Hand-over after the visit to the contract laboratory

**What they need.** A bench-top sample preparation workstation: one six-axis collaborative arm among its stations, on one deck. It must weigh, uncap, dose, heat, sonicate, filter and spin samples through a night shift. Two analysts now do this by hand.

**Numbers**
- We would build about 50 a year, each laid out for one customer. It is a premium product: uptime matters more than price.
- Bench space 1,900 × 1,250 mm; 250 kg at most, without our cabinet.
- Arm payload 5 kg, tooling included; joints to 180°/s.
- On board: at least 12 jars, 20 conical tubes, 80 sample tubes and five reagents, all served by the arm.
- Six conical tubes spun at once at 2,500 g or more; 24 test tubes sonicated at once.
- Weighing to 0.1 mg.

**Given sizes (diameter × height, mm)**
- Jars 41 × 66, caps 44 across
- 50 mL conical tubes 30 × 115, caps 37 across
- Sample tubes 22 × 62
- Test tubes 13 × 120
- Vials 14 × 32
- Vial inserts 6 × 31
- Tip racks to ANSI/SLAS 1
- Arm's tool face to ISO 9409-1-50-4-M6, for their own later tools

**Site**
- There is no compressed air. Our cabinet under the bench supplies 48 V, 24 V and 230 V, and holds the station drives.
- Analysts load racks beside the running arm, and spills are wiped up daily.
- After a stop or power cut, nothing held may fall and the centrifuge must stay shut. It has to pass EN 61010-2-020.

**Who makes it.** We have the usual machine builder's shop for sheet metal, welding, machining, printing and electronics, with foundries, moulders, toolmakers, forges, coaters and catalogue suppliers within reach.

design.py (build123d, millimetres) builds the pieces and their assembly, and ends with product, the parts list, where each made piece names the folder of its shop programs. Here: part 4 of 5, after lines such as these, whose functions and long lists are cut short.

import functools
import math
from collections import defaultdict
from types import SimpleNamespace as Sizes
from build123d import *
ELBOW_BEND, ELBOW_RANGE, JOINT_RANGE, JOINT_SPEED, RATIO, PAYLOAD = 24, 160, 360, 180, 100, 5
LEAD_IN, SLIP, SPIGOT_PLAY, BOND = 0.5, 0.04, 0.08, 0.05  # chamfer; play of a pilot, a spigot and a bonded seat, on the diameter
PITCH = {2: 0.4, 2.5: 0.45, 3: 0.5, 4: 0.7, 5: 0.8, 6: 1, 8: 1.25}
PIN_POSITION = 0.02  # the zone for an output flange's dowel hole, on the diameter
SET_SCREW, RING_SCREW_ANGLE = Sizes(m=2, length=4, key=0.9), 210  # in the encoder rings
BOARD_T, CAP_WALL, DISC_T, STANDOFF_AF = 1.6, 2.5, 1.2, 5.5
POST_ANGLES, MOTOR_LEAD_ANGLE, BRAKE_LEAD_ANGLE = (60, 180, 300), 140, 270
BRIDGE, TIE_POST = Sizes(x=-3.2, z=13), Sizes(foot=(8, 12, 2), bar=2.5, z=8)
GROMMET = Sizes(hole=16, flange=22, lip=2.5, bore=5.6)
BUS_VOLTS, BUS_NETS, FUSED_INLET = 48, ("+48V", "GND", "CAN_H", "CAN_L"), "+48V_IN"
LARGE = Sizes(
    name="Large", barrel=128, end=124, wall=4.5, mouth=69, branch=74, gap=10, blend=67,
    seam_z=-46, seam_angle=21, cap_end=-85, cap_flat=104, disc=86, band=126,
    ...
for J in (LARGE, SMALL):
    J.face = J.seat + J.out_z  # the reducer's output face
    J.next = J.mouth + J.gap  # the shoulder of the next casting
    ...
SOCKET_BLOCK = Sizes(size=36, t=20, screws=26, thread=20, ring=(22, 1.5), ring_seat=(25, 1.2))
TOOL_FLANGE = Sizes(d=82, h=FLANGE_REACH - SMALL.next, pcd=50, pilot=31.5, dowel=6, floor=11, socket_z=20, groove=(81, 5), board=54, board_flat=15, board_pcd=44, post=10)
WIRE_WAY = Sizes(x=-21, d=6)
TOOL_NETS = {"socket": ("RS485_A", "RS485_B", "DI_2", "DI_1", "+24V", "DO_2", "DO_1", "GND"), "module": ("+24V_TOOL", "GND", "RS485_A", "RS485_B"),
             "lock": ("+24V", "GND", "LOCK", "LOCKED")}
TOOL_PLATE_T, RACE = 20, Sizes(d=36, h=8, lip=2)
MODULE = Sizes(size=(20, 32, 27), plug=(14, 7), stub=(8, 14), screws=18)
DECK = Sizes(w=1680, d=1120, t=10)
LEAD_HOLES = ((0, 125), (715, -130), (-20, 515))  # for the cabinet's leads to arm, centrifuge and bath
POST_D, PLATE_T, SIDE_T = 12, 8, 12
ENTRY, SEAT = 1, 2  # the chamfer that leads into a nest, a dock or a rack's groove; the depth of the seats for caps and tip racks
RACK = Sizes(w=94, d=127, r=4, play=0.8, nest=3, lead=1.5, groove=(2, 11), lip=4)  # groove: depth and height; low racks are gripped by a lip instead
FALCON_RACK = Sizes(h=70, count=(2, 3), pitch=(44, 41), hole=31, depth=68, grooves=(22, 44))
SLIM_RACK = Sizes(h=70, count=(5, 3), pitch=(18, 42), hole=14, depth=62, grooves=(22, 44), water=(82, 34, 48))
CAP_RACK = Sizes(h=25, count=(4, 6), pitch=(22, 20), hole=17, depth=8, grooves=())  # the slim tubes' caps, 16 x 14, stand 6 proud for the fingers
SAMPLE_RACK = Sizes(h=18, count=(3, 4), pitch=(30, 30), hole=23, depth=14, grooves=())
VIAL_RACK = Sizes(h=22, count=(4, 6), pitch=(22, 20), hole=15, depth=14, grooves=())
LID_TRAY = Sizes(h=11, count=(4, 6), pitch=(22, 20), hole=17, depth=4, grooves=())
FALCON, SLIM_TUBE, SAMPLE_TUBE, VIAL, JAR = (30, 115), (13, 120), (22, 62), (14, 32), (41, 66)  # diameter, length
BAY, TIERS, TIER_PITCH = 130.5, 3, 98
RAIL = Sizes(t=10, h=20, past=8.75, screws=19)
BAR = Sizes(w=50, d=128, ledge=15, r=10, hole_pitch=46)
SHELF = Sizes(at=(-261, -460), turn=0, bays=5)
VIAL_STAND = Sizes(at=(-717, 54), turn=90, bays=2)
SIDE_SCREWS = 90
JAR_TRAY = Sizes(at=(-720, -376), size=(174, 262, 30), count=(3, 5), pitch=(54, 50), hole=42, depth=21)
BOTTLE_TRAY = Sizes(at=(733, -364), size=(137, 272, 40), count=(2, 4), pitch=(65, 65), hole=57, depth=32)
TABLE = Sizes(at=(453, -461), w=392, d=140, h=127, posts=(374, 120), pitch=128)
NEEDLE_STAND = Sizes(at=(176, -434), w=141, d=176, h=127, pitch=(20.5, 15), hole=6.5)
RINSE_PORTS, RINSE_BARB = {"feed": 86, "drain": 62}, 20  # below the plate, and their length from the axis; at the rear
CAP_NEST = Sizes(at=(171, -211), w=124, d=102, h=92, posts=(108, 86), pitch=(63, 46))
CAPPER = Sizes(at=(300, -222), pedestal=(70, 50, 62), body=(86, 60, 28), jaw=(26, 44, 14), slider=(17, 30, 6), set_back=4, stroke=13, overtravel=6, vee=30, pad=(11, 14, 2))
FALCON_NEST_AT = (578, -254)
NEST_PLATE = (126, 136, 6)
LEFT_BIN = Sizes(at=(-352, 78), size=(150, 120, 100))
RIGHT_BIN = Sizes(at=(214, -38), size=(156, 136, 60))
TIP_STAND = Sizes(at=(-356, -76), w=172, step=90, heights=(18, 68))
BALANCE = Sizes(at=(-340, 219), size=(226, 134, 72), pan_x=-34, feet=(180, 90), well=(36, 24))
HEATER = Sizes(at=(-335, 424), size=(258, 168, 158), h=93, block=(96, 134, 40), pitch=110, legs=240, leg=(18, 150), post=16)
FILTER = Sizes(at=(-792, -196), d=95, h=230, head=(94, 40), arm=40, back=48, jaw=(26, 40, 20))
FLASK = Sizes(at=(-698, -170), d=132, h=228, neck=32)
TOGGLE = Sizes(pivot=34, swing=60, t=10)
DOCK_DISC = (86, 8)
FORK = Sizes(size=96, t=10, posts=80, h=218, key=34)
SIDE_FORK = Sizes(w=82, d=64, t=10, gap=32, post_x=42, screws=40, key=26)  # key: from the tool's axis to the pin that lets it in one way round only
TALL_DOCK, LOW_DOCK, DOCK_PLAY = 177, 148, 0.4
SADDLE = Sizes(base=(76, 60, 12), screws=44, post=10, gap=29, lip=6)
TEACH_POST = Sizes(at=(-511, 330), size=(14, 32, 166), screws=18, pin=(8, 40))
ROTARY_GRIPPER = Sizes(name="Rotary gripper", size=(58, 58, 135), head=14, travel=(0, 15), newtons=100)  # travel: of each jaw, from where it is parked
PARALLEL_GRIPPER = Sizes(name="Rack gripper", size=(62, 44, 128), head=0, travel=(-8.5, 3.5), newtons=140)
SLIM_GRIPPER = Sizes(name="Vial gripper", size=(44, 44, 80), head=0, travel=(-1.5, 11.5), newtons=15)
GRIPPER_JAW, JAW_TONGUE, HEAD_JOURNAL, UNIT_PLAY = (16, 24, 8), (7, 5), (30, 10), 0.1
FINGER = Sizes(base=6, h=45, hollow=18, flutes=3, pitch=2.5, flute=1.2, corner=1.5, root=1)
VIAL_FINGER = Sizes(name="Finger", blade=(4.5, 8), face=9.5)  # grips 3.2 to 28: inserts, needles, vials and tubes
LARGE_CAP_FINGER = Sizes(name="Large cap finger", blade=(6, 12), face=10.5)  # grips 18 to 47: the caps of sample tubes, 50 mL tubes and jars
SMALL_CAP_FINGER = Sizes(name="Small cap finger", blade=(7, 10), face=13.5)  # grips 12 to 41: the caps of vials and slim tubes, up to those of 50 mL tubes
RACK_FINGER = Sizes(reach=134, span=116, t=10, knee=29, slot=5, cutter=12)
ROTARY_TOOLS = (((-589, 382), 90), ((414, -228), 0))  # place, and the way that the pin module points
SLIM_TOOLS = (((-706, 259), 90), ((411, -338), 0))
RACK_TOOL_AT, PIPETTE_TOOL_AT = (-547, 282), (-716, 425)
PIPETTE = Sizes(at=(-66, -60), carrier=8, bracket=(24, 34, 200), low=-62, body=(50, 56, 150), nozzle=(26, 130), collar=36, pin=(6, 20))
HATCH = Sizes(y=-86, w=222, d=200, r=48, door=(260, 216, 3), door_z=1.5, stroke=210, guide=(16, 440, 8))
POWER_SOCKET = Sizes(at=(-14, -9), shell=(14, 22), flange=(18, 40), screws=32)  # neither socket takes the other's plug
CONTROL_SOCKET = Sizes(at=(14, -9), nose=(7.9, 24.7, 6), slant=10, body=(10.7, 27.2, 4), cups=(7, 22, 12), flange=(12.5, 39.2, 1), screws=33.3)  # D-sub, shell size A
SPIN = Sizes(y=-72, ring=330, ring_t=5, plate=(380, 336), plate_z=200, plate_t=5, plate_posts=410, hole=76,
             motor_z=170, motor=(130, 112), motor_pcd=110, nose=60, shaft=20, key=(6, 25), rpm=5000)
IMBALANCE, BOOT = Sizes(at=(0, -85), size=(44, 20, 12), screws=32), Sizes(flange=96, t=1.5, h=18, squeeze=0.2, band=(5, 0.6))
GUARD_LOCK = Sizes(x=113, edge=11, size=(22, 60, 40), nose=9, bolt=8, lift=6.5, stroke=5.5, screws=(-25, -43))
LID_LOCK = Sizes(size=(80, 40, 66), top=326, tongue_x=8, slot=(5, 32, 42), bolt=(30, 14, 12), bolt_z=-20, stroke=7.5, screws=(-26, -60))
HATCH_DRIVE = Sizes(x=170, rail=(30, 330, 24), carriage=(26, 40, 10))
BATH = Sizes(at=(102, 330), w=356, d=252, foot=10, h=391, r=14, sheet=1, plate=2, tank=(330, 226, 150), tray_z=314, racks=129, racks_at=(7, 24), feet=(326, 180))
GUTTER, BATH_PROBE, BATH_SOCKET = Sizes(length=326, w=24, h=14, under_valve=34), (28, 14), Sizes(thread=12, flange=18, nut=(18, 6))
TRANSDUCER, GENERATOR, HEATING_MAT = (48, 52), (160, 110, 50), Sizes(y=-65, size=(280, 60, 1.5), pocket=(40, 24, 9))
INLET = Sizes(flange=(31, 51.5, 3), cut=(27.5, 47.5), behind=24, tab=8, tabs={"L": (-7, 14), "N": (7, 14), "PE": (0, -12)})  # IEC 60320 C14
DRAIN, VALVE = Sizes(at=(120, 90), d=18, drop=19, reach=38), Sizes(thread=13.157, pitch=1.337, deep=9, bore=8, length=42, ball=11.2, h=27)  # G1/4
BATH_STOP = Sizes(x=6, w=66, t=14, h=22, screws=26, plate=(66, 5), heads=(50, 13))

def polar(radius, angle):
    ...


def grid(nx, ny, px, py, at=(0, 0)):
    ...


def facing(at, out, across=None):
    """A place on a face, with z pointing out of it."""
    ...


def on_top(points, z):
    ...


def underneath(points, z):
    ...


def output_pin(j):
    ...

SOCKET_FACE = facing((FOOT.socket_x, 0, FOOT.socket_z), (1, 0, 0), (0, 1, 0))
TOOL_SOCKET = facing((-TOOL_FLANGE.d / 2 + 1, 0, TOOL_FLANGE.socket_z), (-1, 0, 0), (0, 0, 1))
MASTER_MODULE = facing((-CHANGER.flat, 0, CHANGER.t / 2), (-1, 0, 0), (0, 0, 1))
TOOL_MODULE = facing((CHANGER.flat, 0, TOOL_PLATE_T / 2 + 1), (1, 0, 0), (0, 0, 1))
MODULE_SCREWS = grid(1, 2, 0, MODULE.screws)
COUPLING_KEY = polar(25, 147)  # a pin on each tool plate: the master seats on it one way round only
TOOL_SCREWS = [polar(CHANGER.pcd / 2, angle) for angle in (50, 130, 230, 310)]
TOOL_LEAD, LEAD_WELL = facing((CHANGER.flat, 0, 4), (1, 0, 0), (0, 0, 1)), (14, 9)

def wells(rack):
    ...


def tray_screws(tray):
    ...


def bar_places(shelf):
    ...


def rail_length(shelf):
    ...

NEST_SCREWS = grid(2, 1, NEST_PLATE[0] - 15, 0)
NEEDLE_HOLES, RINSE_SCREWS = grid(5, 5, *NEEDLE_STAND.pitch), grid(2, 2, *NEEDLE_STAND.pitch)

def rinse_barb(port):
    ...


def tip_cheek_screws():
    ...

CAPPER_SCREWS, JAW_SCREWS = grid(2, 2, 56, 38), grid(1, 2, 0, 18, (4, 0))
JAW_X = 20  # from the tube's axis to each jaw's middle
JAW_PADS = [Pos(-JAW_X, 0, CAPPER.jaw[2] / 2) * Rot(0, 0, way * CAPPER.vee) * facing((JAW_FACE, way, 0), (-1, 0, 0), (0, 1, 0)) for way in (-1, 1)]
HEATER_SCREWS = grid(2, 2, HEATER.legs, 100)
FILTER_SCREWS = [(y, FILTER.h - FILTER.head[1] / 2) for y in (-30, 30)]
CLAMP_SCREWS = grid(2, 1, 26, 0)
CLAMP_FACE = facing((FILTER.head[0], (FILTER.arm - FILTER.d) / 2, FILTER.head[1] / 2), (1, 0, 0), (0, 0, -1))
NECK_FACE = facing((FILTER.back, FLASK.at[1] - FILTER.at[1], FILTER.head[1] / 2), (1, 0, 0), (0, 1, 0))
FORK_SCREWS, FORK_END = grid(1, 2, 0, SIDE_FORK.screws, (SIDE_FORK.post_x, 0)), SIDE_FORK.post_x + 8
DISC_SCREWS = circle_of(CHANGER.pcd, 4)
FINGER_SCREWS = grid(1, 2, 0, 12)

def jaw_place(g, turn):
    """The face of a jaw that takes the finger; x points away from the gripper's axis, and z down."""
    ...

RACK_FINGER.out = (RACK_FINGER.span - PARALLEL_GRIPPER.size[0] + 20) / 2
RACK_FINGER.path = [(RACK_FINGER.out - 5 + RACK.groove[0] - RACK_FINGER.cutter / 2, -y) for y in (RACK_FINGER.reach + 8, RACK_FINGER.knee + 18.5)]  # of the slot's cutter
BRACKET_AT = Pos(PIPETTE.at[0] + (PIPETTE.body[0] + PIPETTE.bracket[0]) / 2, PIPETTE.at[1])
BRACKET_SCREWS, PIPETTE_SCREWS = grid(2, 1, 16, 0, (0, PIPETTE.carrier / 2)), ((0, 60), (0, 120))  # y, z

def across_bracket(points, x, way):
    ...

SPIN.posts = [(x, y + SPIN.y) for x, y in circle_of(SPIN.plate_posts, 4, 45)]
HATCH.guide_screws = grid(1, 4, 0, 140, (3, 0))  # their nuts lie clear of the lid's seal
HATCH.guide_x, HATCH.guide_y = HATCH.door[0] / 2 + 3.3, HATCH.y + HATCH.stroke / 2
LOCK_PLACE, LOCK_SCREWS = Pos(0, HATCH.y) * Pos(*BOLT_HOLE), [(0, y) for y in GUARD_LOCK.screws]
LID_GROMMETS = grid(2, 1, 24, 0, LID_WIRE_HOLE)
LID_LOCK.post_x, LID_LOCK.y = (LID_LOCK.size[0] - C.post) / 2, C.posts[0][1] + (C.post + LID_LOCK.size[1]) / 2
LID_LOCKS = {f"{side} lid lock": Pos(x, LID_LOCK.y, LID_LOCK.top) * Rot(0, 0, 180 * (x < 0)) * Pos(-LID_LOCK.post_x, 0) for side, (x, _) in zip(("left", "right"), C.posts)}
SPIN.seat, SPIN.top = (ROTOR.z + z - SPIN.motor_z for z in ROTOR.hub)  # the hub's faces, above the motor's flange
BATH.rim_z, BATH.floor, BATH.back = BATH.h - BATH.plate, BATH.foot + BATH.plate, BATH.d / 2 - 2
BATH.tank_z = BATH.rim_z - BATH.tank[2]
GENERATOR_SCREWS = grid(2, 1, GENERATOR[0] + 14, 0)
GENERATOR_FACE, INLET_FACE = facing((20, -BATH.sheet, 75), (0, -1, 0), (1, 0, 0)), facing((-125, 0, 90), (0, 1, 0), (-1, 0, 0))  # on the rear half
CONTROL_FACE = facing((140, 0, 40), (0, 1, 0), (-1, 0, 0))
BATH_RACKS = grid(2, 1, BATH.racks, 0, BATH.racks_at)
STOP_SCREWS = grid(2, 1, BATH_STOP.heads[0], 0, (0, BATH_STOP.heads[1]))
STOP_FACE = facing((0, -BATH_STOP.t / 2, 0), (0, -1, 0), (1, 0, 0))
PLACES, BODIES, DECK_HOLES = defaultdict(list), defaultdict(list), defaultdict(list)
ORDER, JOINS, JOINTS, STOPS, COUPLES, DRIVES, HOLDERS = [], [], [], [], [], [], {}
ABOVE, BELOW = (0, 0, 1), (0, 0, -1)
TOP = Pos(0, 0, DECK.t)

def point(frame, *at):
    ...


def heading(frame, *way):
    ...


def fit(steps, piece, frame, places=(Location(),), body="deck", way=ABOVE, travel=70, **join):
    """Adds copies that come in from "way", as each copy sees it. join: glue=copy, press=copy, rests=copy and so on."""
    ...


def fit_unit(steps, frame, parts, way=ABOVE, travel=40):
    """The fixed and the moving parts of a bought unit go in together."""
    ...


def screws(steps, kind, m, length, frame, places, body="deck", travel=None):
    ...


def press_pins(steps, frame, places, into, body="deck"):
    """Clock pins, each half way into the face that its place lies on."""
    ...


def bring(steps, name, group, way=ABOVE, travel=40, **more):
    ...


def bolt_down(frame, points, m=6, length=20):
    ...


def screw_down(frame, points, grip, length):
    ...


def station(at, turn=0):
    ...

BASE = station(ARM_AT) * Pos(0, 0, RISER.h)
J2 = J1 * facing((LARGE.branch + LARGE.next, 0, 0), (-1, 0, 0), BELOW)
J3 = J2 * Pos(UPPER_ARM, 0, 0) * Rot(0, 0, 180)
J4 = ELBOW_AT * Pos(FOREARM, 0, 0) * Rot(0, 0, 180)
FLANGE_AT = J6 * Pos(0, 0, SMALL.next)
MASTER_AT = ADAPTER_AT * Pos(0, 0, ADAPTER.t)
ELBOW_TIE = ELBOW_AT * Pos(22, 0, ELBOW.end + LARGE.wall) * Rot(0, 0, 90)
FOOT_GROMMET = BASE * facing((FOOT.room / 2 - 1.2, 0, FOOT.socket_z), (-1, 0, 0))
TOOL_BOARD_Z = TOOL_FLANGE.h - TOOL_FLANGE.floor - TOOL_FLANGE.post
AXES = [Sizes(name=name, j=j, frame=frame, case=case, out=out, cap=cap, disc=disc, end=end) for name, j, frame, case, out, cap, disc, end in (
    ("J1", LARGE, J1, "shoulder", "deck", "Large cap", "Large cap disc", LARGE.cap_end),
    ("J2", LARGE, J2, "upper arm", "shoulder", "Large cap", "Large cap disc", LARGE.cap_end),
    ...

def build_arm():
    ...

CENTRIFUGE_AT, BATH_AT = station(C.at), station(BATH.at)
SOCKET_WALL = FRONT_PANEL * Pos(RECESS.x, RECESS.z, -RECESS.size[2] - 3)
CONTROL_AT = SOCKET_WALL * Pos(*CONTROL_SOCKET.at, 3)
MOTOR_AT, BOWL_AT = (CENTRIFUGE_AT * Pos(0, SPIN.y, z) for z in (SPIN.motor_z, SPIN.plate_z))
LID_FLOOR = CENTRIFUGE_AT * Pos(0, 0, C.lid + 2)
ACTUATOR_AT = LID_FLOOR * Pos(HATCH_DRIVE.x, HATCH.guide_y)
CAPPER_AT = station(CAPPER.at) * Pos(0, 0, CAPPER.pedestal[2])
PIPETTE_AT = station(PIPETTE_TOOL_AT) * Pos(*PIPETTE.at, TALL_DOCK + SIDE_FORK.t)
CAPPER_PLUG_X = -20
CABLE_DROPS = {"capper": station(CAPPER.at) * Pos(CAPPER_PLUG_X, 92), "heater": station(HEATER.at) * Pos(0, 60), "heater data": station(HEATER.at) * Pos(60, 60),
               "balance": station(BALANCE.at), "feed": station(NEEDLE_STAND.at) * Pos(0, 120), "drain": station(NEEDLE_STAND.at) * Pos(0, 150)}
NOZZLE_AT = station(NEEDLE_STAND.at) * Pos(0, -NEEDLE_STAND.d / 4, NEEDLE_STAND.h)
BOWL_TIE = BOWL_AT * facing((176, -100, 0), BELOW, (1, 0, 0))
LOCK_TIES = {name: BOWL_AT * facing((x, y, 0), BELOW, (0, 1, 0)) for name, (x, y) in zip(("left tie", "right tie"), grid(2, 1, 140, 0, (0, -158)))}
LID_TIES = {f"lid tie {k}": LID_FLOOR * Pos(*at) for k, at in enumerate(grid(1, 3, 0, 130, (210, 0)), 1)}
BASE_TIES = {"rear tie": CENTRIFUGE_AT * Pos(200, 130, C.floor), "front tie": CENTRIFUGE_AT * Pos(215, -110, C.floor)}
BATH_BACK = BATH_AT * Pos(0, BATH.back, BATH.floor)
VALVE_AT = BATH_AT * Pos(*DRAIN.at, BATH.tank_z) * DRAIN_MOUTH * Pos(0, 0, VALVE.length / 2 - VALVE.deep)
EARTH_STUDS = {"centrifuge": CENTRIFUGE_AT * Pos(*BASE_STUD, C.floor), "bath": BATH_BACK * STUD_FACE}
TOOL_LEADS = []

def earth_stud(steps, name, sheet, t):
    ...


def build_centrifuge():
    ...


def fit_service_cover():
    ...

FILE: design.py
def build_bath():
    """Tank and shell are welded into one, so that one stud earths both. The studs of its feet clamp the base, and the feet are screwed to the deck."""
    at, steps, feet = BATH_AT, [], grid(2, 2, *BATH.feet)
    trough = fit(steps, "Tank trough", at * Pos(0, 0, BATH.tank_z))
    ends = fit(steps, "Tank end", at, [facing((way * BATH.tank[0] / 2, 0, BATH.rim_z - (BATH.tank[2] + 3) / 2), (way, 0, 0), (0, 1, 0)) for way in (-1, 1)], weld=trough)
    rim = fit(steps, "Bath rim", at * Pos(0, 0, BATH.rim_z), weld=trough + ends)
    fit(steps, "Drain elbow", at * Pos(*DRAIN.at, BATH.tank_z), way=BELOW, weld=trough)
    rear = fit(steps, "Bath rear", BATH_BACK, way=(0, 1, 0), travel=140, weld=rim)
    front = fit(steps, "Bath front", at * Rot(0, 0, 180) * Pos(0, BATH.back, BATH.floor), way=(0, 1, 0), travel=140, weld=rim + rear)
    fit(steps, "Bath lug", at, on_top(grid(2, 1, BATH.feet[0], 0), BATH.floor), way=BELOW, weld=rear + front)
    fit(steps, "Bath gutter", at * Pos(0, BATH.back + GUTTER.w / 2, BATH.tank_z - DRAIN.drop - GUTTER.under_valve - GUTTER.h), way=(0, 1, 0), weld=rear)
    earth_stud(steps, "bath", rear, BATH.sheet)
    fit(steps, "Bath socket", BATH_BACK * CONTROL_FACE)
    fit(steps, "Socket nut", BATH_BACK * CONTROL_FACE, underneath([(0, 0)], -BATH.sheet), travel=20)
    fit(steps, "Bath probe", at * Pos(0, 65, BATH.tank_z), way=BELOW, travel=240, glue=trough)
    fit(steps, "Transducer", at, on_top(grid(4, 1, 75, 0), BATH.tank_z), way=BELOW, travel=240, glue=trough)
    fit(steps, "Heating mat", at * Pos(0, HEATING_MAT.y, BATH.tank_z), way=BELOW, travel=240, glue=trough)
    fit(steps, "Mains inlet", BATH_BACK * INLET_FACE, snap=rear)
    wall = BATH_BACK * GENERATOR_FACE
    fit(steps, "Ultrasonic generator", wall, way=(0, -1, 0), travel=140)
    screws(steps, "Button", 4, 10, wall, underneath(GENERATOR_SCREWS, -BATH.sheet))
    fit(steps, "Lock nut", wall, on_top(GENERATOR_SCREWS, 2), travel=20)
    valve = fit_unit(steps, VALVE_AT, [("Drain valve", "deck"), ("Drain valve ball", "drain handle")])
    JOINTS.append({"name": "drain", "type": "hinge", "on": "deck", "moves": "drain handle", "at": point(VALVE_AT, 0, 0, 0), "axis": ABOVE, "range": [0, 90], "holds_by": valve})
    fit(steps, "Bath base", at * Pos(0, 0, BATH.foot), way=BELOW)
    fit(steps, "Bath foot", at, underneath(feet, BATH.foot), travel=25)
    bring(ORDER, "bath", steps)
    bolt_down(at, feet, 6, 10)
    DECK_HOLES["foot"] += [point(at, x, y, 0)[:2] for x, y in feet]
    stop, steps = at * Pos(BATH_STOP.x, -BATH.d / 2 - BATH_STOP.t / 2 - 1), []
    fit(steps, "Bath stop", stop)
    fit(steps, "Stop plate", stop * STOP_FACE)
    screws(steps, "Button", 4, 12, stop * STOP_FACE, on_top(STOP_SCREWS, BATH_STOP.plate[1]))
    bring(ORDER, "bath stop", steps)
    bolt_down(stop, grid(2, 1, BATH_STOP.screws, 0))
    steps = []
    tray = fit(steps, "Bath tray", at * Pos(0, 0, BATH.tray_z), rests=trough)
    fit(steps, "Bath nest", at * Pos(0, 0, BATH.tray_z), weld=tray)
    bring(ORDER, "bath tray", steps, travel=160)
    for place in on_top(BATH_RACKS, BATH.tray_z):
        LOADS.append(("Slim tube rack", at * place, tray, True))


RACKS = {"Falcon rack": (FALCON_RACK, "Falcon tube"), "Slim tube rack": (SLIM_RACK, "Slim tube"), "Cap rack": (CAP_RACK, None),
         "Sample rack": (SAMPLE_RACK, "Sample tube"), "Vial rack": (VIAL_RACK, "Vial"), "Lid tray": (LID_TRAY, None)}
CAPS = {"Falcon tube": ("Falcon cap", FALCON[1]), "Jar": ("Jar cap", JAR[1])}
LOADS = []


def fill(sizes, frame, vessel, z):
    fit(ORDER, vessel, frame, on_top(wells(sizes), z), travel=sizes.depth + 2)
    if vessel in CAPS:
        fit(ORDER, CAPS[vessel][0], frame, on_top(wells(sizes), z + CAPS[vessel][1]), travel=26)


def load_racks():
    for piece, frame, seats, full in sorted(LOADS, key=lambda load: load[1].position.Z):
        sizes, vessel = RACKS[piece]
        fit(ORDER, piece, frame, travel=10, rests=seats)
        if vessel and full:
            fill(sizes, frame, vessel, sizes.h - sizes.depth)


def build_shelf(name, shelf, tiers):
    at, steps, xs = station(shelf.at, shelf.turn), [], bar_places(shelf)
    side = lambda turn: at * Rot(0, 0, turn) * Pos(rail_length(shelf) / 2 + SIDE_T / 2, 0)
    side_screws = lambda tier: [facing((SIDE_T / 2 - 5.5, y, tier * TIER_PITCH + RAIL.h / 2), (1, 0, 0)) for _, y in grid(1, 2, 0, SIDE_SCREWS)]
    fit(steps, f"{name} side", side(0))
    for tier, racks in enumerate(tiers):
        level, frame = at * Pos(0, 0, tier * TIER_PITCH), []
        faces = [level * facing((0, way * BAR.d / 2, RAIL.h / 2), (0, way, 0), (-way, 0, 0)) for way in (-1, 1)]
        holes = on_top([(xs[0] + RAIL.screws, 0)] + [(x - RAIL.screws, 0) for x in xs[1:]], RAIL.t - 4.5)
        fit(frame, f"{name} rail", faces[0])
        bars = (fit(frame, "End bar", level * Pos(xs[0], 0) * Rot(0, 0, 180)) + fit(frame, "Cross bar", level, [Pos(x, 0) for x in xs[1:-1]]) + fit(frame, "End bar", level * Pos(xs[-1], 0)))
        screws(frame, "Cap", 4, 16, faces[0], holes)
        fit(frame, f"{name} rail", faces[1])
        screws(frame, "Cap", 4, 16, faces[1], holes)
        bring(steps, f"{name} tier {tier + 1}", frame, heading(at, -1, 0, 0))
        screws(steps, "Cap", 5, 16, side(0), side_screws(tier))
        LOADS.extend((rack, level * Pos(xs[bay] + BAY / 2, 0, BAR.ledge), bars[bay:bay + 2], full) for bay, (rack, full) in enumerate(racks))
    fit(steps, f"{name} side", side(180), way=(1, 0, 0))
    screws(steps, "Cap", 5, 16, side(180), [place for tier in range(TIERS) for place in side_screws(tier)])
    bring(ORDER, name, steps)
    bolt_down(at, grid(2, 2, rail_length(shelf) + SIDE_T, BAR.d))


def build_table(at, leg, legs, top, height, feet=None, heads=None):
    fit(ORDER, leg, at, on_top(legs, 0))
    bolt_down(at, feet or legs)
    plate = fit(ORDER, top, at * Pos(0, 0, height), travel=20)
    screws(ORDER, "Countersunk", 6, 20, at, heads or on_top(legs, height + PLATE_T))
    return plate


def build_front_stations():
    at = station(TABLE.at)
    top = build_table(at, "Table post", grid(2, 2, *TABLE.posts), "Table top", TABLE.h)
    for rack, place in zip(("Sample rack", "Vial rack", "Lid tray"), on_top(grid(3, 1, TABLE.pitch, 0), TABLE.h + PLATE_T - RACK.nest)):
        LOADS.append((rack, at * place, top, True))
    n, at = NEEDLE_STAND, station(NEEDLE_STAND.at)
    fit(ORDER, "Needle frame", at, on_top(grid(2, 1, n.w - SIDE_T, 0), 0))
    bolt_down(at, grid(2, 2, n.w - SIDE_T, n.d - SIDE_T))
    front, rear = fit(ORDER, "Needle plate", at, on_top(grid(1, 2, 0, n.d / 2), n.h))
    screws(ORDER, "Button", 6, 20, at, on_top(grid(2, 2, n.w - SIDE_T, n.d / 2), n.h + PLATE_T))
    fit(ORDER, "Rinse nozzle", NOZZLE_AT, way=BELOW, travel=12)
    screws(ORDER, "Cap", 4, 12, NOZZLE_AT, on_top(RINSE_SCREWS, PLATE_T - 4.5))
    fit(ORDER, "Needle", NOZZLE_AT, on_top(NEEDLE_HOLES, PLATE_T), rests=[front])
    fit(ORDER, "Needle", at, on_top(grid(2, 2, 4 * n.pitch[0], 4 * n.pitch[1], (0, n.d / 4)), n.h + PLATE_T), rests=[rear])
    at = station(CAP_NEST.at)
    nest = build_table(at, "Nest post", grid(2, 2, *CAP_NEST.posts), "Cap nest", CAP_NEST.h)
    fit(ORDER, "Stepped cap", at, on_top(grid(2, 2, *CAP_NEST.pitch), CAP_NEST.h + PLATE_T - SEAT), rests=nest)
    at = station(FALCON_NEST_AT)
    LOADS.append(("Falcon rack", at * Pos(0, 0, NEST_PLATE[2] - RACK.nest), fit(ORDER, "Nest plate", at), True))
    screw_down(at, NEST_SCREWS, NEST_PLATE[2], 12)
    for piece, tray, vessel in (("Jar tray", JAR_TRAY, "Jar"), ("Bottle tray", BOTTLE_TRAY, "Bottle")):
        at = station(tray.at)
        fit(ORDER, piece, at)
        screw_down(at, tray_screws(tray), 22, 30)
        fill(tray, at, vessel, tray.size[2] - tray.depth)


def drive_jaw(body, on, frame, unit, travel, newtons):
    """Every gripper has a self-locking drive, so a stop or a power cut drops nothing."""
    # One motor moves both jaws of a gripper together; each is listed as a drive
    JOINTS.append({"name": body, "type": "slide", "on": on, "moves": body, "at": point(frame, 0, 0, 0), "axis": heading(frame, 1, 0, 0), "range": list(travel)})
    DRIVES.append({"joint": body, "by": unit, "rated": newtons, "peak": newtons, "speed": 40, "brake": True})
    STOPS.extend({"joint": body, "at": end, "between": unit} for end in travel)


def build_capper():
    at, top = station(CAPPER.at), CAPPER.body[2]
    fit(ORDER, "Capper pedestal", at)
    bolt_down(at, grid(2, 1, 44, 0))
    sides = [("right jaw", Pos(JAW_X, 0, top)), ("left jaw", Rot(0, 0, 180) * Pos(JAW_X, 0, top))]
    unit, *sliders = fit_unit(ORDER, CAPPER_AT, [("Capper gripper", "deck"), *(("Capper slider", body, place) for body, place in sides)])
    screws(ORDER, "Cap", 4, 30, CAPPER_AT, on_top(CAPPER_SCREWS, top - 6), travel=50)
    fit(ORDER, "Sample tube", CAPPER_AT * Pos(0, 0, top), body="clamped tube")
    JOINTS.append({"name": "tube out", "type": "slide", "on": "deck", "moves": "clamped tube", "at": point(CAPPER_AT, 0, 0, top), "axis": ABOVE, "range": [0, 40], "loose": True})
    for slider, (body, place) in zip(sliders, sides):
        jaw, steps = CAPPER_AT * place * Pos(0, 0, CAPPER.slider[2]), []
        fit(steps, "Jaw pad", jaw, JAW_PADS, body, travel=5, glue=fit(steps, "Capper jaw", jaw, body=body))
        bring(ORDER, f"padded {body}", steps, travel=70)
        screws(ORDER, "Cap", 4, 12, jaw, on_top(JAW_SCREWS, CAPPER.jaw[2] - 7), body, 25)
        drive_jaw(body, "deck", jaw, [unit, slider], (-CAPPER.overtravel, CAPPER.stroke), 140)


def build_rear_stations():
    at = station(HEATER.at)
    heater = []
    unit = fit(heater, "Block heater", at * Pos(0, 0, HEATER.h))
    fit(heater, "Heater leg", at, on_top(grid(2, 1, HEATER.legs, 0), 0), way=BELOW)
    screws(heater, "Cap", 6, 50, at, underneath(HEATER_SCREWS, HEATER.h - 40), travel=110)
    fit(ORDER, "Heater post", at)
    bolt_down(at, [(0, 0)])
    bring(ORDER, "heater", heater)
    bolt_down(at, grid(2, 2, HEATER.legs, HEATER.leg[1] - 20))
    fit(ORDER, "Heater block", at, on_top(grid(2, 1, HEATER.pitch, 0), HEATER.h + HEATER.size[2] + 2 - HEATER.block[2]), rests=unit)
    at = station(BALANCE.at)
    unit = fit(ORDER, "Weighing module", at)
    bolt_down(at, grid(2, 2, *BALANCE.feet))
    pan = at * Pos(BALANCE.pan_x, 0, BALANCE.size[2] + 2)
    cup = fit(ORDER, "Weighing cup", pan, rests=unit)
    fit(ORDER, "Weighing tube", pan * Pos(0, 0, 6), rests=cup)
    at, half = station(TIP_STAND.at), TIP_STAND.w - SIDE_T
    fit(ORDER, "Tip cheek", at, on_top(grid(2, 1, half, 0), 0))
    bolt_down(at, grid(2, 2, half, 140))
    for y, h in tip_cheek_screws():
        shelf = fit(ORDER, "Tip shelf", at * Pos(0, y, h))
        screws(ORDER, "Countersunk", 6, 20, at, on_top(grid(2, 1, half, 0, (0, y)), h + PLATE_T))
        fit(ORDER, "Tip rack", at * Pos(0, y, h + PLATE_T - SEAT), rests=shelf)
    for piece, bin_ in (("Tip bin", LEFT_BIN), ("Waste bin", RIGHT_BIN)):
        fit(ORDER, piece, station(bin_.at), rests=["Deck-1"])
    at, stand = station(FILTER.at), []
    head = at * Pos(SIDE_T / 2, 0, FILTER.h - FILTER.head[1])
    fit(stand, "Filter head", head)
    fit(stand, "Neck rest", head * NECK_FACE)
    screws(stand, "Cap", 4, 16, head * NECK_FACE, on_top(CLAMP_SCREWS, 8), travel=40)
    fit(stand, "Filter upright", at, way=(-1, 0, 0))
    screws(stand, "Cap", 5, 16, at, [facing((5.5 - SIDE_T / 2, y, z), (-1, 0, 0)) for y, z in FILTER_SCREWS])
    fit(ORDER, "Filter flask", station(FLASK.at), rests=["Deck-1"])
    bring(ORDER, "filter stand", stand, (-1, 0, 0), 120)
    bolt_down(at, grid(1, 2, 0, 60))
    clamp = fit_unit(ORDER, head * CLAMP_FACE, [("Toggle clamp", "deck"), ("Toggle lever", "toggle lever")])
    JOINTS.append({"name": "toggle", "type": "hinge", "on": "deck", "moves": "toggle lever", "at": point(head * CLAMP_FACE, 0, 0, TOGGLE.pivot),
                   "axis": heading(head * CLAMP_FACE, 1, 0, 0), "range": [0, TOGGLE.swing], "holds_by": clamp})
    STOPS.extend([{"joint": "toggle", "at": 0, "between": [clamp[1], "Filter flask-1"]}, {"joint": "toggle", "at": TOGGLE.swing, "between": clamp}])
    screws(ORDER, "Cap", 4, 12, head * CLAMP_FACE, on_top(CLAMP_SCREWS, 4))


def add_tool_plate(steps, at, unit, module="Tool pin module", grip=MODULE.size[2] - 7):
    plate = []
    ring = fit(plate, "Tool plate", at)
    fit(plate, "Lock race", at * Pos(0, 0, TOOL_PLATE_T - RACE.lip - RACE.h), way=BELOW, glue=ring)
    press_pins(plate, at, [Pos(*COUPLING_KEY, TOOL_PLATE_T)], ring)
    bring(steps, f"tool plate {len(TOOL_LEADS) + 1}", plate)
    screws(steps, "Cap", 4, 20, at, on_top(TOOL_SCREWS, TOOL_PLATE_T - 6), travel=30)
    TOOL_LEADS.append((at, unit, *fit(steps, module, at * TOOL_MODULE)))
    screws(steps, "Cap", 3, grip + 5, at * TOOL_MODULE, on_top(MODULE_SCREWS, grip), travel=60)


def add_gripper(steps, tool, at, g, finger=None):
    """A gripper with its jaws, their fingers, and the head that turns them if it has one."""
    jaws, carrier = {f"{tool} jaw {side}": jaw_place(g, turn) for side, turn in (("A", 0), ("B", 180))}, f"{tool} head" if g.head else "deck"
    parts = fit_unit(steps, at, [(g.name, "deck"), *[(g.name + " head", carrier)] * bool(g.head), *((g.name + " jaw", *jaw) for jaw in jaws.items())])
    if g.head:
        JOINTS.append({"name": carrier, "type": "hinge", "on": "deck", "moves": carrier, "at": point(at, 0, 0, 0), "axis": ABOVE})
        DRIVES.append({"joint": carrier, "by": parts[:2], "rated": 0.5, "peak": 1.5, "speed": 1500, "brake": False})
    for jaw, (body, place) in zip(parts[-2:], jaws.items()):
        if g is PARALLEL_GRIPPER:
            fit(steps, "Rack finger", at * Pos(place.position) * Pos(0, 0, -RACK_FINGER.t / 2) * Rot(0, 180 * body.endswith("B"), 0), body=body, way=(1, 0, 0))
            screws(steps, "Cap", 4, 16, at * place, on_top(FINGER_SCREWS, RACK_FINGER.t), body)
        else:
            fit(steps, finger.name, at * place, body=body)
            screws(steps, "Cap", 4, 12, at * place, on_top(FINGER_SCREWS, FINGER.base), body, 60)
        drive_jaw(body, carrier, at * place, [parts[-3], jaw], g.travel, g.newtons)
    return parts[0]


def side_dock(at, upright, top, height):
    return build_table(at, upright, [(SIDE_FORK.post_x, 0)], top, height, FORK_SCREWS, on_top(FORK_SCREWS, height + SIDE_FORK.t))


def park(name, steps, seat, dock):
    bring(ORDER, name, steps, travel=200)
    JOINS.append([f"{seat}-{len(PLACES[seat])}", *dock, "rests"])


def build_tools():
    for k, ((spot, turn), finger) in enumerate(zip(ROTARY_TOOLS, (LARGE_CAP_FINGER, SMALL_CAP_FINGER))):
        legs, steps = grid(2, 2, FORK.posts, FORK.posts), []
        dock = build_table(station(spot), "Dock post", legs, "Dock fork", FORK.h, heads=on_top(legs, FORK.h + FORK.t))
        at = station(spot, turn) * Pos(0, 0, FORK.h + FORK.t - 1)
        press_pins(ORDER, at, [Pos(0, FORK.key)], dock)
        gripper = add_gripper(steps, f"capping tool {k + 1}", at, ROTARY_GRIPPER, finger)
        fit(steps, "Dock disc", at)
        screws(steps, "Cap", 4, 12, at, on_top(DISC_SCREWS, DOCK_DISC[1] - 4.5))
        add_tool_plate(steps, at * Pos(0, 0, DOCK_DISC[1]), gripper)
        park(f"capping tool {k + 1}", steps, "Dock disc", dock)
    at = station(TEACH_POST.at)
    fit(ORDER, "Teach pin", at * Pos(0, 0, TEACH_POST.size[2] - 12), glue=fit(ORDER, "Teach post", at))
    bolt_down(at, grid(1, 2, 0, TEACH_POST.screws))
    dock, steps = fit(ORDER, "Tool saddle", station(RACK_TOOL_AT)), []
    bolt_down(station(RACK_TOOL_AT), grid(2, 1, SADDLE.screws, 0))
    at = station(RACK_TOOL_AT) * Pos(0, 0, LOW_DOCK + SIDE_FORK.t)
    gripper = add_gripper(steps, "rack tool", at, PARALLEL_GRIPPER)
    add_tool_plate(steps, at, gripper, "Contact pad", 3)
    park("rack tool", steps, "Rack gripper", dock)
    for k, (spot, turn) in enumerate(SLIM_TOOLS):
        dock, steps = side_dock(station(spot), "Low dock upright", "Side fork", LOW_DOCK), []
        at = station(spot, turn) * Pos(0, 0, LOW_DOCK + SIDE_FORK.t)
        press_pins(ORDER, at, [Pos(0, SIDE_FORK.key)], dock)
        gripper = add_gripper(steps, f"vial tool {k + 1}", at, SLIM_GRIPPER, VIAL_FINGER)
        add_tool_plate(steps, at, gripper)
        park(f"vial tool {k + 1}", steps, "Tool plate", dock)
    dock, steps = side_dock(station(PIPETTE_TOOL_AT), "Tall dock upright", "Pipette shelf", TALL_DOCK), []
    at, half = station(PIPETTE_TOOL_AT) * Pos(0, 0, TALL_DOCK + SIDE_FORK.t), PIPETTE.bracket[0] / 2
    fit(ORDER, "Dock pin", at * Pos(0, 0, -SIDE_FORK.t), press=dock)
    fit(steps, "Pipette carrier", at)
    fit(steps, "Pipette bracket", at * BRACKET_AT, way=(-1, 0, 0))
    screws(steps, "Cap", 4, 25, at * BRACKET_AT, across_bracket(BRACKET_SCREWS, half - 18, -1))
    pipette, = fit(steps, "Pipette", PIPETTE_AT, way=(-1, 0, 0))
    screws(steps, "Cap", 5, 16, at * BRACKET_AT, across_bracket(PIPETTE_SCREWS, 8 - half, 1), travel=40)
    add_tool_plate(steps, at * Pos(0, 0, PIPETTE.carrier) * Rot(0, 0, 90), pipette)
    park("pipette tool", steps, "Pipette carrier", dock)
    JOINS.append([pipette, *dock, "rests"])


def lay_out():
    deck = fit(ORDER, "Deck", Location())
    DECK_HOLES["cable"] += [point(drop, 0, 0, 0)[:2] for drop in CABLE_DROPS.values()]
    for name in ("capper", "heater", "heater data", "feed", "drain"):
        HOLDERS[name], = fit(ORDER, "Grommet", CABLE_DROPS[name], press=deck)
    fit(ORDER, "Cable bush", TOP, on_top(LEAD_HOLES, 0), press=deck)
    build_arm()
    build_centrifuge()
    build_bath()
    build_tools()
    build_rear_stations()
    build_shelf("Stand", VIAL_STAND, [[("Sample rack", True), ("Sample rack", False)], [("Sample rack", False)] * 2, [("Sample rack", True)] * 2])
    build_capper()
    build_shelf("Shelf", SHELF, [[("Sample rack", True)] * 5, [("Cap rack", False)] * 3, [("Falcon rack", True)] * 3 + [("Slim tube rack", True)] * 2])
    build_front_stations()
    load_racks()
    fit_service_cover()

lay_out()


# ================================================================ Wiring
# The arm's controller, the stations' drives and the rinse pumps stand in a cabinet under the bench, with a breaker for each supply. Its stop
# button opens the contactors of the 48 V bus, the spindle's drive, the bath's mains and the 24 V for hatch, locks, cap clamp, heater
# and pumps: every drive loses its supply, the six spring brakes fall in, the grippers keep their hold, and hatch and lid stay bolted.
# 48 V behind an electronic breaker of 5 A (15 A for two seconds), and CAN: arm socket, then from drive board to drive board through each
# joint's tube, to the tool board. Each wrist board has a slow 3 A fuse at its inlet, for its own bridge and the AWG24 wires beyond it.
# The bus is fine-stranded PTFE wire, loose in each tube and tied on both sides of it, so that it twists between ties and not at a crimp.
# Each drive board: 12 V, 5 V and 3.3 V of its own; motor on J3 (MOSFET bridge), brake on J4, both encoder rings read from its underside.
# Dividers bring the readers' 5 V data down to 3.2 V, and each leg's shunt has two sense tracks of its own to its amplifier.
# A wrist motor takes 1.7 A for 14 N m and 4.3 A for 36 N m, at 70% in the gear; its plug and wires bear 5 A.
# Tool board: 24 V, 1 A for the M8 socket (J2) and the lock's motor and switch (J4). A second converter gives the changer's pins (J3)
# 24 V, 1.5 A (4 A for seconds); it is off while a tool is coupled or dropped, and starts softly once the lock's switch has closed.
# Centrifuge: spindle motor (three phases, 4 A), encoder and the case's earth on the hybrid socket. On the D-sub: hatch actuator (24 V, 1 A),
# guard lock (0.25 A), its two safety contacts and the imbalance switch. With one of these three open, the drive is held to a safe
# indexing speed. Also on the D-sub: both lid locks (0.5 A each). Their contacts lie in series in the two channels of the drive's safe
# torque off, so the rotor has no torque until both tongues are in and bolted. A standstill relay feeds the three locks' coils only once
# the rotor has stopped. In a power cut the lid locks are released by hand, behind the screwed front panel.
# Bath: 230 V, 2.4 A by its own fused inlet, to the generator, which feeds the transducers and switches the heating mat. The cell sets time,
# power and temperature by RS-485 on the M12 socket; the probe under the tank gives the temperature, and stops both if the tank is dry.
# Through the deck: 24 V and RS-485 for the block heater (6.3 A), the cap clamp (1 A) and the weighing module (0.3 A); the rinse port's hoses.
# The CAN and RS-485 wires are twisted pairs; they are listed singly
# Ties are looped at the step that they name, and drawn tight when their wires are in
HARNESSES = []
BUS_KEYS = {"Large": "both bus sockets have the same pin order, and each tied lead reaches only its own", "Small": "the fused inlet is JST XA, the outlet JST XH"}
BUS_COLOURS, PHASES = ("red", "black", "yellow", "green"), {"U": "blue", "V": "white", "W": "brown"}
TOOL_COLOURS = {"+24V": "red", "+24V_TOOL": "red", "GND": "black", "RS485_A": "yellow", "RS485_B": "green", "DI_1": "white", "DI_2": "brown", "DO_1": "blue", "DO_2": "grey",
                "LOCK": "violet", "LOCKED": "white"}
LENGTHS = {"Large motor": [55], "Large brake": [40], "Small motor": [70], "Small brake": [46], "Base bus": [26, 225, 18], "Shoulder bus": [47, 215, 18], "Upper arm bus": [47, 408, 47],
           "Forearm bus": [18, 270, 344, 42], "Wrist bus": [36, 140, 46, 43], "Tool bus": [36, 140, 17], "Tool socket": [37], "Changer pins": [70], "Changer lock": [80],
           "Rotary gripper": [35], "Rack gripper": [32], "Vial gripper": [32], "Pipette": [100], "Spindle": [200, 140], "Imbalance": [290], "Centrifuge earth": [215],
           "Lid": [105, 430, 140, 135, 135, 200, 430, 250, 275], "Lid locks": [165, 145, 210, 190],
           "Bath mains": [115], "Bath earth": [95], "Bath heater": [245], "Bath control": [95], "Bath probe": [165], "Transducer": [145],
           "Cap clamp": [95, 9], "Heater": [95, 9], "Weighing module": [31], "Rinse feed": [175, 9], "Rinse drain": [215, 9]}


def end(on, by, frame, at, out, row=None, **more):
    return {"on": on, "by": by, "at": point(frame, *at), "out": heading(frame, *out), **({"row": heading(frame, *row)} if row else {}), **more}


def plug(board, ref, threaded_first=True, **more):
    """Wires that pass a bore go through it with bare contacts, and get their housing afterward."""
    return {"board": board, "ref": ref, "fitted_in_place": threaded_first, **more}


def hold(frame, at, along, **how):
    return {"at": point(frame, *at), "along": heading(frame, *along), **how}


def harness(name, after, way, kind=None, sleeved=False, **contents):
    """Runs from its first end, by points and holds, to its last; LENGTHS gives the free length of each. Long runs are sleeved."""
    holds, runs, lengths = {}, [["a"]], LENGTHS[kind or name]
    for stop in way[1:-1]:
        if isinstance(stop, dict):
            holds[f"h{len(runs)}"] = stop
            runs[-1].append(f"h{len(runs)}")
            runs.append(runs[-1][-1:])
        else:
            runs[-1].append(stop)
    runs[-1].append("b")
    runs = [{"via": [run[0], length, *run[1:]], **({"cover": "braid"} if sleeved or length > 300 else {})} for run, length in zip(runs, lengths)]
    HARNESSES.append({"name": name, "after": after, "ends": {"a": way[0], "b": way[-1]}, "holds": holds, "runs": runs, **contents})


def wires(rows):
    return [[net, f"a.{pin}", f"b.{pin}", size, amps] for pin, (net, size, amps) in enumerate(rows, 1)]


def cable(kind, d, cores, amps, first=1):
    return {"kind": kind, "d": d, "from": "a", "to": "b", "cores": [[net, str(pin), str(pin), colour, amps] for pin, (net, colour) in enumerate(cores.items(), first)]}


def wire_joint(a):
    j, large = a.j, a.j is LARGE
    motor, brake = a.frame * Rot(0, 0, MOTOR_LEAD_ANGLE), a.frame * Rot(0, 0, BRAKE_LEAD_ANGLE)
    gauge, amps, order = (16, 13.5, "WUV") if large else (22, 1.7, "WVU")
    harness(f"{a.name} motor", a.last, [end(*a.stator, "lead", motor, (j.lead_r, 0, j.stack_z - j.coil), BELOW, (0, 1, 0)),
                                        point(motor, j.notch_r, 0, j.board_z), plug(*a.board, "J3")], f"{j.name} motor",
            wires=wires((phase, f"AWG{gauge} silicone {PHASES[phase]}", amps) for phase in order))
    harness(f"{a.name} brake", a.last, [end(a.brake, "lead", brake, (j.brake[0] / 2, 0, j.can_back - 4), (1, 0, 0), (0, 1, 0)),
                                        point(brake, j.notch_r, 0, j.board_z), plug(*a.board, "J4", False)], f"{j.name} brake",
            wires=wires([("+48V", "AWG26 silicone red", 0.2), ("BRAKE", "AWG26 silicone grey", 0.2)]))


def through_tube(a):
    """From the board, by the tie on its stay, along the axis, out of the output."""
    j, top = a.j, a.j.board_z - BOARD_T
    reach, angle = j.tube_plug
    if j is LARGE:
        stay, tie = [hold(a.frame, (*polar(j.stay_tie, angle), top - 5.3), (*polar(1, angle), 0), tie=a.last, after=a.last)], []
    else:
        stay = [point(a.frame, *polar(reach / 2, angle), top - 21), hold(a.frame, (0, 0, top - j.stay[2]), ABOVE, tie=a.last, after=a.last)]
        tie = [hold(a.frame, (0, 0, j.floor + BRIDGE.z), ABOVE, tie=a.anchor[0], after=a.last)]
    return [plug(*a.board, "J1", keyed=BUS_KEYS[j.name]), *stay, point(a.frame, 0, 0, j.board_z + 8), point(a.frame, 0, 0, j.floor), *tie]


def through_branch(a):
    """From the board, over its flat, up the side of the motor can."""
    j = a.j
    x, y = (j.board_flat + 5, 12) if j is LARGE else (j.board_flat + 2.5, 0)
    return [plug(*a.board, "J2", False, keyed=BUS_KEYS[j.name]), point(a.frame, x, y, j.board_z),
            hold(a.frame, (j.can / 2 + (2 if j is LARGE else 1.5), 0, j.can_back - TIE_POST.z), ABOVE, tie=a.tie, after=a.tie)]


def bus(name, after, way, gauge, amps, kind=None):
    sizes = [(gauge, amps)] * 2 + [(22 if gauge < 24 else 26, 0.05)] * 2
    nets = (f"{BUS_NETS[0]}>{FUSED_INLET}", *BUS_NETS[1:]) if way[-1]["board"].startswith("Small") else BUS_NETS
    harness(name, after, way, kind, wires=wires((net, f"AWG{size} PTFE flex {colour}", load) for net, colour, (size, load) in zip(nets, BUS_COLOURS, sizes)))


def tool_wires(nets, gauge=26, amps=1):
    power = lambda net: net.startswith(("+24V", "GND"))
    return wires((net, f"AWG{gauge if power(net) else max(gauge, 26)} PTFE flex {TOOL_COLOURS[net]}", amps if power(net) else 0.3) for net in nets)


def wire_arm():
    for a in AXES:
        wire_joint(a)
    a1, a2, a3, a4, a5, a6 = AXES
    socket = end("Arm socket-1", "solder", BASE * SOCKET_FACE, (0, 0, SOCKET_BLOCK.t - 9), BELOW, (1, 0, 0), pitch=3)
    bus("Base bus", "Arm socket-1", [socket, in_grommet("foot", FOOT_GROMMET), *through_tube(a1)[::-1]], 18, 5)
    bus("Shoulder bus", a2.joined, through_branch(a1) + through_tube(a2)[::-1], 20, 4.5)
    bus("Upper arm bus", a3.joined, [*through_branch(a2), point(J2, 90, 0, 0), point(J3, 90, 0, 0), *through_branch(a3)[::-1]], 18, 3.5)
    bus("Forearm bus", a4.joined, [*through_tube(a3), over_post("elbow", ELBOW_TIE, 4),
                                   point(J4, 60, 0, 0), *through_branch(a4)[::-1]], 22, 2.5)
    bus("Wrist 1 bus", a5.joined, through_tube(a4) + through_branch(a5)[::-1], 24, 2.2, "Wrist bus")
    bus("Wrist 2 bus", a6.joined, through_tube(a5) + through_branch(a6)[::-1], 24, 1.8, "Wrist bus")
    bus("Tool bus", a6.last, [*through_tube(a6), plug("Tool board-1", "J1", False)], 24, 1.3)
    # These three come round the tool board's flat to its open side, where they are plugged before the flange goes on the wrist.
    past = lambda y: point(FLANGE_AT, -TOOL_FLANGE.board_flat - 5, y, TOOL_BOARD_Z)
    harness("Tool socket", "Tool board-1", [end("Tool socket-1", "lead", FLANGE_AT * TOOL_SOCKET, (0, 0, -7), BELOW, (0, 1, 0), pitch=0.6),
                                            point(FLANGE_AT, -23, -3, 6), plug("Tool board-1", "J2")], wires=tool_wires(TOOL_NETS["socket"], 28))
    harness("Changer pins", "Tool board-1", [end("Pin module-1", "lead", MASTER_AT * MASTER_MODULE, (0, 0, 0), BELOW, (0, 1, 0), pitch=1), point(MASTER_AT, WIRE_WAY.x, 0, 4),
                                             point(FLANGE_AT, WIRE_WAY.x, 0, TOOL_FLANGE.h - TOOL_FLANGE.floor + 1), plug("Tool board-1", "J3")], wires=tool_wires(TOOL_NETS["module"], 22, 1.5))
    harness("Changer lock", "Tool board-1", [end("Ball lock-1", "lead", MASTER_AT, (0, 0, 2), BELOW, (0, 1, 0), pitch=1), point(FLANGE_AT, -3, -3, TOOL_FLANGE.h - TOOL_FLANGE.floor),
                                             past(-14), plug("Tool board-1", "J4", False)], wires=tool_wires(TOOL_NETS["lock"], amps=0.4))


def under_deck(drop):
    return {"by": "open", "at": point(drop, 0, 0, 1 - DECK.t), "out": ABOVE}


def in_grommet(name, place):
    return hold(place, (0, 0, 0), ABOVE, by=HOLDERS[name])


def over_post(name, place, bundle):
    return hold(place, (0, 0, TIE_POST.z + 1.7 + bundle / 2), (0, 1, 0), tie=HOLDERS[name], after=HOLDERS[name])


def earth_ring(name):
    return end(HOLDERS[name], "ring M4", EARTH_STUDS[name], (0, 0, 0), (1, 0, 0), ABOVE)


def wire_lid(socket, control):
    """The cables of actuator and guard lock leave the lid beside its hinge, hang in a loop inside the case, and run along the base to the D-sub."""
    g, cores = GUARD_LOCK, {"RELEASE": "brown", "RELEASE_0V": "blue", "BOLTED_11": "white", "BOLTED_12": "black", "BOLTED_21": "grey", "BOLTED_22": "pink"}
    ends = {"a": end("Hatch actuator-1", "M8 4", ACTUATOR_AT, (0, HATCH_DRIVE.rail[1] / 2, 17), (0, 1, 0), fitted_in_place=True), "b": socket,
            "c": end("Guard lock-1", "lead", LID_FLOOR * LOCK_PLACE, (g.size[0] / 2, -34, 25), (1, 0, 0), (0, 1, 0), pitch=0.7)}
    holds = {**{name: over_post(name, place, GROMMET.bore) for name, place in LID_TIES.items()},
             **{name: over_post(name, place, 2 * GROMMET.bore) for name, place in BASE_TIES.items()},
             **{name: in_grommet(name, LID_FLOOR * Pos(*at)) for name, at in zip(("hatch", "lock"), LID_GROMMETS)}}
    ways = [("a", "hatch"), ("hatch", "rear tie"), *zip(("c", *LID_TIES), (*LID_TIES, "lock")), ("lock", "rear tie"), ("rear tie", "front tie"), ("front tie", "b")]
    HARNESSES.append({"name": "Lid", "after": "Guard lock-1", "ends": ends, "holds": holds, "runs": [[start, length, stop] for (start, stop), length in zip(ways, LENGTHS["Lid"])],
                      "cables": [control, {**cable("6x0.25 cable", GROMMET.bore, cores, 0.25, 5), "from": "c"}]})


def wire_lid_locks(socket):
    """The left lock's cable crosses under the chamber's floor, and goes on to the D-sub with the right one's."""
    k, cores = LID_LOCK, {"RELEASE": "brown", "RELEASE_0V": "blue", "11": "white", "12": "black", "21": "grey", "22": "pink"}
    ends, cables = {"b": socket}, []
    for n, (side, place) in enumerate(zip(("LEFT", "RIGHT"), LID_LOCKS.values())):
        ends[side] = end(f"Lid lock-{n + 1}", "lead", CENTRIFUGE_AT * place, (-k.size[0] / 2, 0, 12 - k.size[2]), (-1, 0, 0), (0, 1, 0), pitch=0.7)
        cables.append({**cable("6x0.25 cable", GROMMET.bore, {f"{side}_LID_{net}": colour for net, colour in cores.items()}, 0.5, 13 + n * len(cores)), "from": side})
    ways = [("LEFT", "left tie"), ("left tie", "right tie"), ("RIGHT", "right tie"), ("right tie", "b")]
    HARNESSES.append({"name": "Lid locks", "after": "@bowl", "ends": ends, "holds": {name: over_post(name, place, n * GROMMET.bore) for n, (name, place) in enumerate(LOCK_TIES.items(), 1)},
                      "runs": [[start, length, stop] for (start, stop), length in zip(ways, LENGTHS["Lid locks"])], "cables": cables})


def wire_stations():
    for at, unit, module in TOOL_LEADS:
        rotary = unit.startswith("Rotary")
        way = [end(unit, "Micro-Fit 2x2" if rotary else "JST PH 4", at, (0, 0, -LEAD_WELL[1] - DOCK_DISC[1] * rotary), ABOVE, (0, 1, 0), fitted_in_place=True),
               end(module, "lead", at * TOOL_LEAD, (0, 0, 0), BELOW, (0, 1, 0), pitch=1)]
        if unit == "Pipette-1":
            way = [end(unit, "JST PH 4", PIPETTE_AT, (15, PIPETTE.body[1] / 2, 50), (0, 1, 0), ABOVE), end(module, "lead", at * TOOL_MODULE, (0, -MODULE.size[1] / 2, 14), (0, -1, 0), (1, 0, 0))]
        harness(unit.replace("-", " "), module, way, unit.split("-")[0], sleeved=True, wires=tool_wires(TOOL_NETS["module"], *(22, 1.5) * rotary))
    serial = {"+24V": "brown", "RS485_A": "white", "GND": "blue", "RS485_B": "black"}  # pins 1 to 4 of an M8 plug, IEC 61076-2-104
    control = [cable("4x0.34 cable", GROMMET.bore, serial, 1)]
    left = end("Panel socket-1", "spring", SOCKET_WALL, (*POWER_SOCKET.at, -12), BELOW, (0, 1, 0), pitch=2.4)
    inner, outer, locks = (end("Control socket-1", "solder", CONTROL_AT, (x, y, -CONTROL_SOCKET.cups[2]), BELOW, (0, 1, 0), pitch=1.4) for x, y in ((0, -10), (2, -2), (-2, 3)))
    harness("Spindle", "@bowl", [end("Spindle motor-1", "lead", MOTOR_AT, (SPIN.motor[0] / 2 - 7, 0, -60), (1, 0, 0), ABOVE), over_post("bowl", BOWL_TIE, 12.2), left],
            cables=[cable("4x0.75 screened cable", 6.9, {**PHASES, "PE": "green-yellow"}, 4),
                    cable("4x0.25 screened cable", 5.3, {"+5V": "red", "0V": "black", "DATA_A": "yellow", "DATA_B": "green"}, 0.1, 5)])
    harness("Imbalance", "@bowl", [end("Imbalance switch-1", "lead", MOTOR_AT * Pos(*IMBALANCE.at, SPIN.plate_t), (0, -IMBALANCE.size[1] / 2, 6), (0, -1, 0), (1, 0, 0)),
                                   point(MOTOR_AT, 110, -190, 8), inner], cables=[cable("2x0.25 cable", 3.8, {"BALANCED_1": "brown", "BALANCED_2": "blue"}, 0.05, 11)])
    wire_lid(outer, *control)
    wire_lid_locks(locks)
    harness("Centrifuge earth", "@front panel", [end("Panel socket-1", "screw", SOCKET_WALL * Pos(*POWER_SOCKET.at), (-7, 0, -8.5), (-1, 0, 0)), earth_ring("centrifuge")],
            wires=wires([("PE", "1.5 mm2 green-yellow", 0)]))
    generator, inlet, unit = BATH_BACK * GENERATOR_FACE, BATH_BACK * INLET_FACE * Pos(0, 0, -INLET.behind - INLET.tab), "Ultrasonic generator-1"
    harness("Bath mains", unit, [end("Mains inlet-1", "spade 4.8", inlet, (0, INLET.tabs["L"][1], 0), BELOW, (1, 0, 0), pitch=2 * INLET.tabs["N"][0]),
                                 end(unit, "screw", generator, (-65, -5, GENERATOR[2]), ABOVE, (1, 0, 0))], wires=wires([("L", "0.75 mm2 brown", 2.4), ("N", "0.75 mm2 blue", 2.4)]))
    harness("Bath earth", unit, [end("Mains inlet-1", "spade 4.8", inlet, (*INLET.tabs["PE"], 0), BELOW), earth_ring("bath")], wires=wires([("PE", "0.75 mm2 green-yellow", 0)]))
    harness("Bath heater", unit, [end(unit, "JST VH 3", generator, (-20, -25, GENERATOR[2]), ABOVE, (1, 0, 0)),
                                  end("Heating mat-1", "lead", PLACES["Heating mat"][0], (0, 0, -HEATING_MAT.pocket[2]), BELOW, (1, 0, 0))],
            wires=wires([("HEAT", "AWG18 silicone 600 V brown", 1.3), ("N", "AWG18 silicone 600 V blue", 1.3)]))
    harness("Bath control", unit, [end(unit, "JST XH 3", generator, (60, -25, GENERATOR[2]), ABOVE, (1, 0, 0)), end("Bath socket-1", "lead", BATH_BACK * CONTROL_FACE, (0, 0, -10), BELOW, (1, 0, 0))],
            wires=wires((net, f"AWG24 600 V {TOOL_COLOURS[net]}", 0.05) for net in ("GND", "RS485_A", "RS485_B")))
    harness("Bath probe", unit, [end(unit, "JST XH 4", generator, (60, 25, GENERATOR[2]), ABOVE, (1, 0, 0)), end("Bath probe-1", "lead", PLACES["Bath probe"][0], (0, 0, -BATH_PROBE[1]), BELOW, (1, 0, 0))],
            wires=wires((net, f"AWG24 600 V {colour}", 0.05) for net, colour in (("+5V", "red"), ("0V", "black"), ("LEVEL", "yellow"), ("TEMP", "white"))))
    for k, place in enumerate(PLACES["Transducer"], 1):
        harness(f"Transducer {k}", unit, [end(unit, "JST VH 2", generator, (30 * k - 95, 25, GENERATOR[2]), ABOVE, (1, 0, 0), keyed="all four are in parallel"),
                                          end(f"Transducer-{k}", "lead", place, (0, 0, -TRANSDUCER[1]), BELOW, (1, 0, 0))], "Transducer",
                wires=wires([("US+", "AWG20 600 V red", 0.3), ("US-", "AWG20 600 V black", 0.3)]))
    capper, heater, data, balance, *_ = CABLE_DROPS.values()
    harness("Cap clamp", "Capper gripper-1", [end("Capper gripper-1", "M8 4", CAPPER_AT, (CAPPER_PLUG_X, CAPPER.body[1] / 2, 8), (0, 1, 0), fitted_in_place=True),
                                              in_grommet("capper", capper), under_deck(capper)], cables=control)
    harness("Heater", "@heater", [end("Block heater-1", "screw", heater, (0, 0, HEATER.h), BELOW, (1, 0, 0)), in_grommet("heater", heater), under_deck(heater)],
            cables=[cable("2x1.0 cable", 5.7, {"+24V": "brown", "GND": "blue"}, 6.3)])
    harness("Heater data", "@heater", [end("Block heater-1", "screw", data, (0, 0, HEATER.h), BELOW, (1, 0, 0)), in_grommet("heater data", data), under_deck(data)], "Heater",
            cables=[cable("2x0.34 screened cable", GROMMET.bore, {"RS485_A": "white", "RS485_B": "black"}, 0.05)])
    for port in RINSE_PORTS:
        harness(f"Rinse {port}", "Rinse nozzle-1", [end("Rinse nozzle-1", "fitting", NOZZLE_AT * rinse_barb(port), (0, 0, 0), ABOVE), in_grommet(port, CABLE_DROPS[port]), under_deck(CABLE_DROPS[port])],
                cables=[{"kind": "clear PU hose 6x4", "d": 6, "from": "a", "to": "b"}])
    harness("Weighing module", "Weighing module-1", [end("Weighing module-1", "spring", balance, (0, 0, BALANCE.well[1]), BELOW, (1, 0, 0)), under_deck(balance)],
            cables=[cable("4x0.34 cable", GROMMET.bore, serial, 0.3)])


wire_arm()
wire_stations()


def pose(*angles):
    return {a.name: angle for a, angle in zip(AXES, angles)}


def rack_jaws(travel):
    return {f"rack tool jaw {side}": travel for side in "AB"}


OVER_TOOL, AT_TOOL = pose(47.9, 18.2, -62.5, -14.7, -90, 137.9), pose(47.9, 31, -78.5, -43.5, -90, 137.9)
SHOW = [{"move": {**OVER_TOOL, "right jaw": CAPPER.stroke, "left jaw": CAPPER.stroke}, "seconds": 1.1},
        {"move": AT_TOOL, "seconds": 0.6},
        {"move": rack_jaws(PARALLEL_GRIPPER.travel[0]), "seconds": 0.3},
        {"move": rack_jaws(0), "seconds": 0.3},
        {"move": OVER_TOOL, "seconds": 0.5},
        {"move": {**pose(135, 5, -79, -18, -90, 45), "right jaw": 0, "left jaw": 0}, "seconds": 0.9},
        {"move": pose(114.4, -12.2, 110.3, 8.4, 90, 24.4), "seconds": 1.7},
        {"move": {**pose(60, 5, 60, -30, 90, 0), "hatch": HATCH.stroke}, "seconds": 2.1},
        {"move": {"hatch lock": GUARD_LOCK.stroke}, "seconds": 0.2},
        {"move": {**pose(0, 0, 0, 0, 0, 0), "spindle": 720}, "seconds": 1}]


# ================================================================ The product
def copies(piece, shape):
    return [place * shape for place in PLACES[piece]]


def made(folder, material, finish, **more):
    return {"folder": folder, "material": material, "finish": finish, **more}


def bought(name, material, finish, grams, *threads, **more):
    return {"bought": name, "material": material, "finish": finish, "grams": grams, **({"threads": sum(threads, [])} if threads else {}), **more}


def threaded(places, m, length, male=False, pitch=None):
    return [{"male": male, "d": m, "pitch": pitch or PITCH[m], "from": point(at, 0, 0, 0), "to": point(at, 0, 0, -length)} for at in places]


def reducer_name(j):
    return f"high-torque strain wave reducer with crossed roller output bearing, hollow unit {j.unit}, {RATIO} to 1, {j.rated} N m average, {j.peak} N m peak, bore {j.hollow}"


def motor_name(j, part):
    return f"frameless torque motor {part} {j.stator} x {j.stack}, 18 slots, {j.poles} poles, 48 V, {j.motor}"


def brake_name(j):
    return f"thin spring-applied brake {j.brake_torque} N m, 48 V coil, hub bored {j.hub} with a flat, {j.brake[0]} x {j.brake[1]}"


def tube_bearing_entry(j, grams):
    return bought("thin-section ball bearing {}-ZZ, {} x {} x {}".format(*j.tube_bearing), "bearing steel", "bright steel", grams)


def encoder_ring_entry(d, track, bore, grams, screw):
    pairs, pole, outside = track
    master = f"{'outer' if outside else 'inner'} master track of {pairs} pole pairs, poles {pole} wide"
    return bought(f"absolute magnetic encoder ring on a set-screw hub, nonius, {d} across, {master}, {14 + round(math.log2(pairs))} bit", "aluminium", "#50403a plastic", grams, threaded(screw, SET_SCREW.m, (d - bore) / 2))


def standoff_entry(length):
    return bought(f"brass board pillar M3, {length} long, with stud", "brass", "brass", round(0.22 * length, 1),
                  threaded([Location()], 3, 6, True), threaded([Pos(0, 0, length)], 3, 7))


def rubber_mount_entry(sizes, grams):
    return bought(f"rubber buffer mount {sizes.d} x {sizes.h} M6, stud {sizes.stud} mm and tapped hole", "rubber NR", "black rubber", grams,
                  threaded([Location()], 6, sizes.stud, True), threaded([Pos(0, 0, sizes.h)], 6, 6))


def output_flange_tolerances(j):
    """Register and dowel enter the reducer's output together, so the dowel's hole is placed closely from the register."""
    seat, register = [j.out_d / 2 - 1, 0, j.face], [j.out_d / 2 + SLIP / 2, 0, j.face - 0.3]
    return {"general": "ISO 2768-mK", "datums": [seat, register],
            "features": [{"at": register, "size": "H7"}, {"at": [*output_pin(j), j.face + j.flange_floor / 2], "size": "H7", "position": PIN_POSITION}]}


def gripper_entry(name, finish, grams, holes):
    return bought(name, "aluminium", finish, grams, threaded(on_top(holes, 0), 4, 10))


def jaw_entry(name):
    return bought(name, "steel", "bright steel", 25, threaded(on_top(FINGER_SCREWS, 0), 4, GRIPPER_JAW[2] - UNIT_PLAY))


ALU, ALU_7075, CAST, POM, STEEL, PLATE, STAINLESS = ("aluminium 6061-T6", "aluminium 7075-T6", "aluminium A356", "acetal (POM)", "steel DC01", "mild steel S235", "stainless steel 304")
WHITE, GREY, BLACK, ORANGE, BLUE, IVORY = "#f6f6f6 paint", "#b9bcc2 paint", "#262626 anodised", "#e8541e anodised", "#2c32cc plastic", "#dedede plastic"

FOAM, SMOKED = "foam", "dark grey glass"  # closed-cell EPDM sheet; the vessels' glass
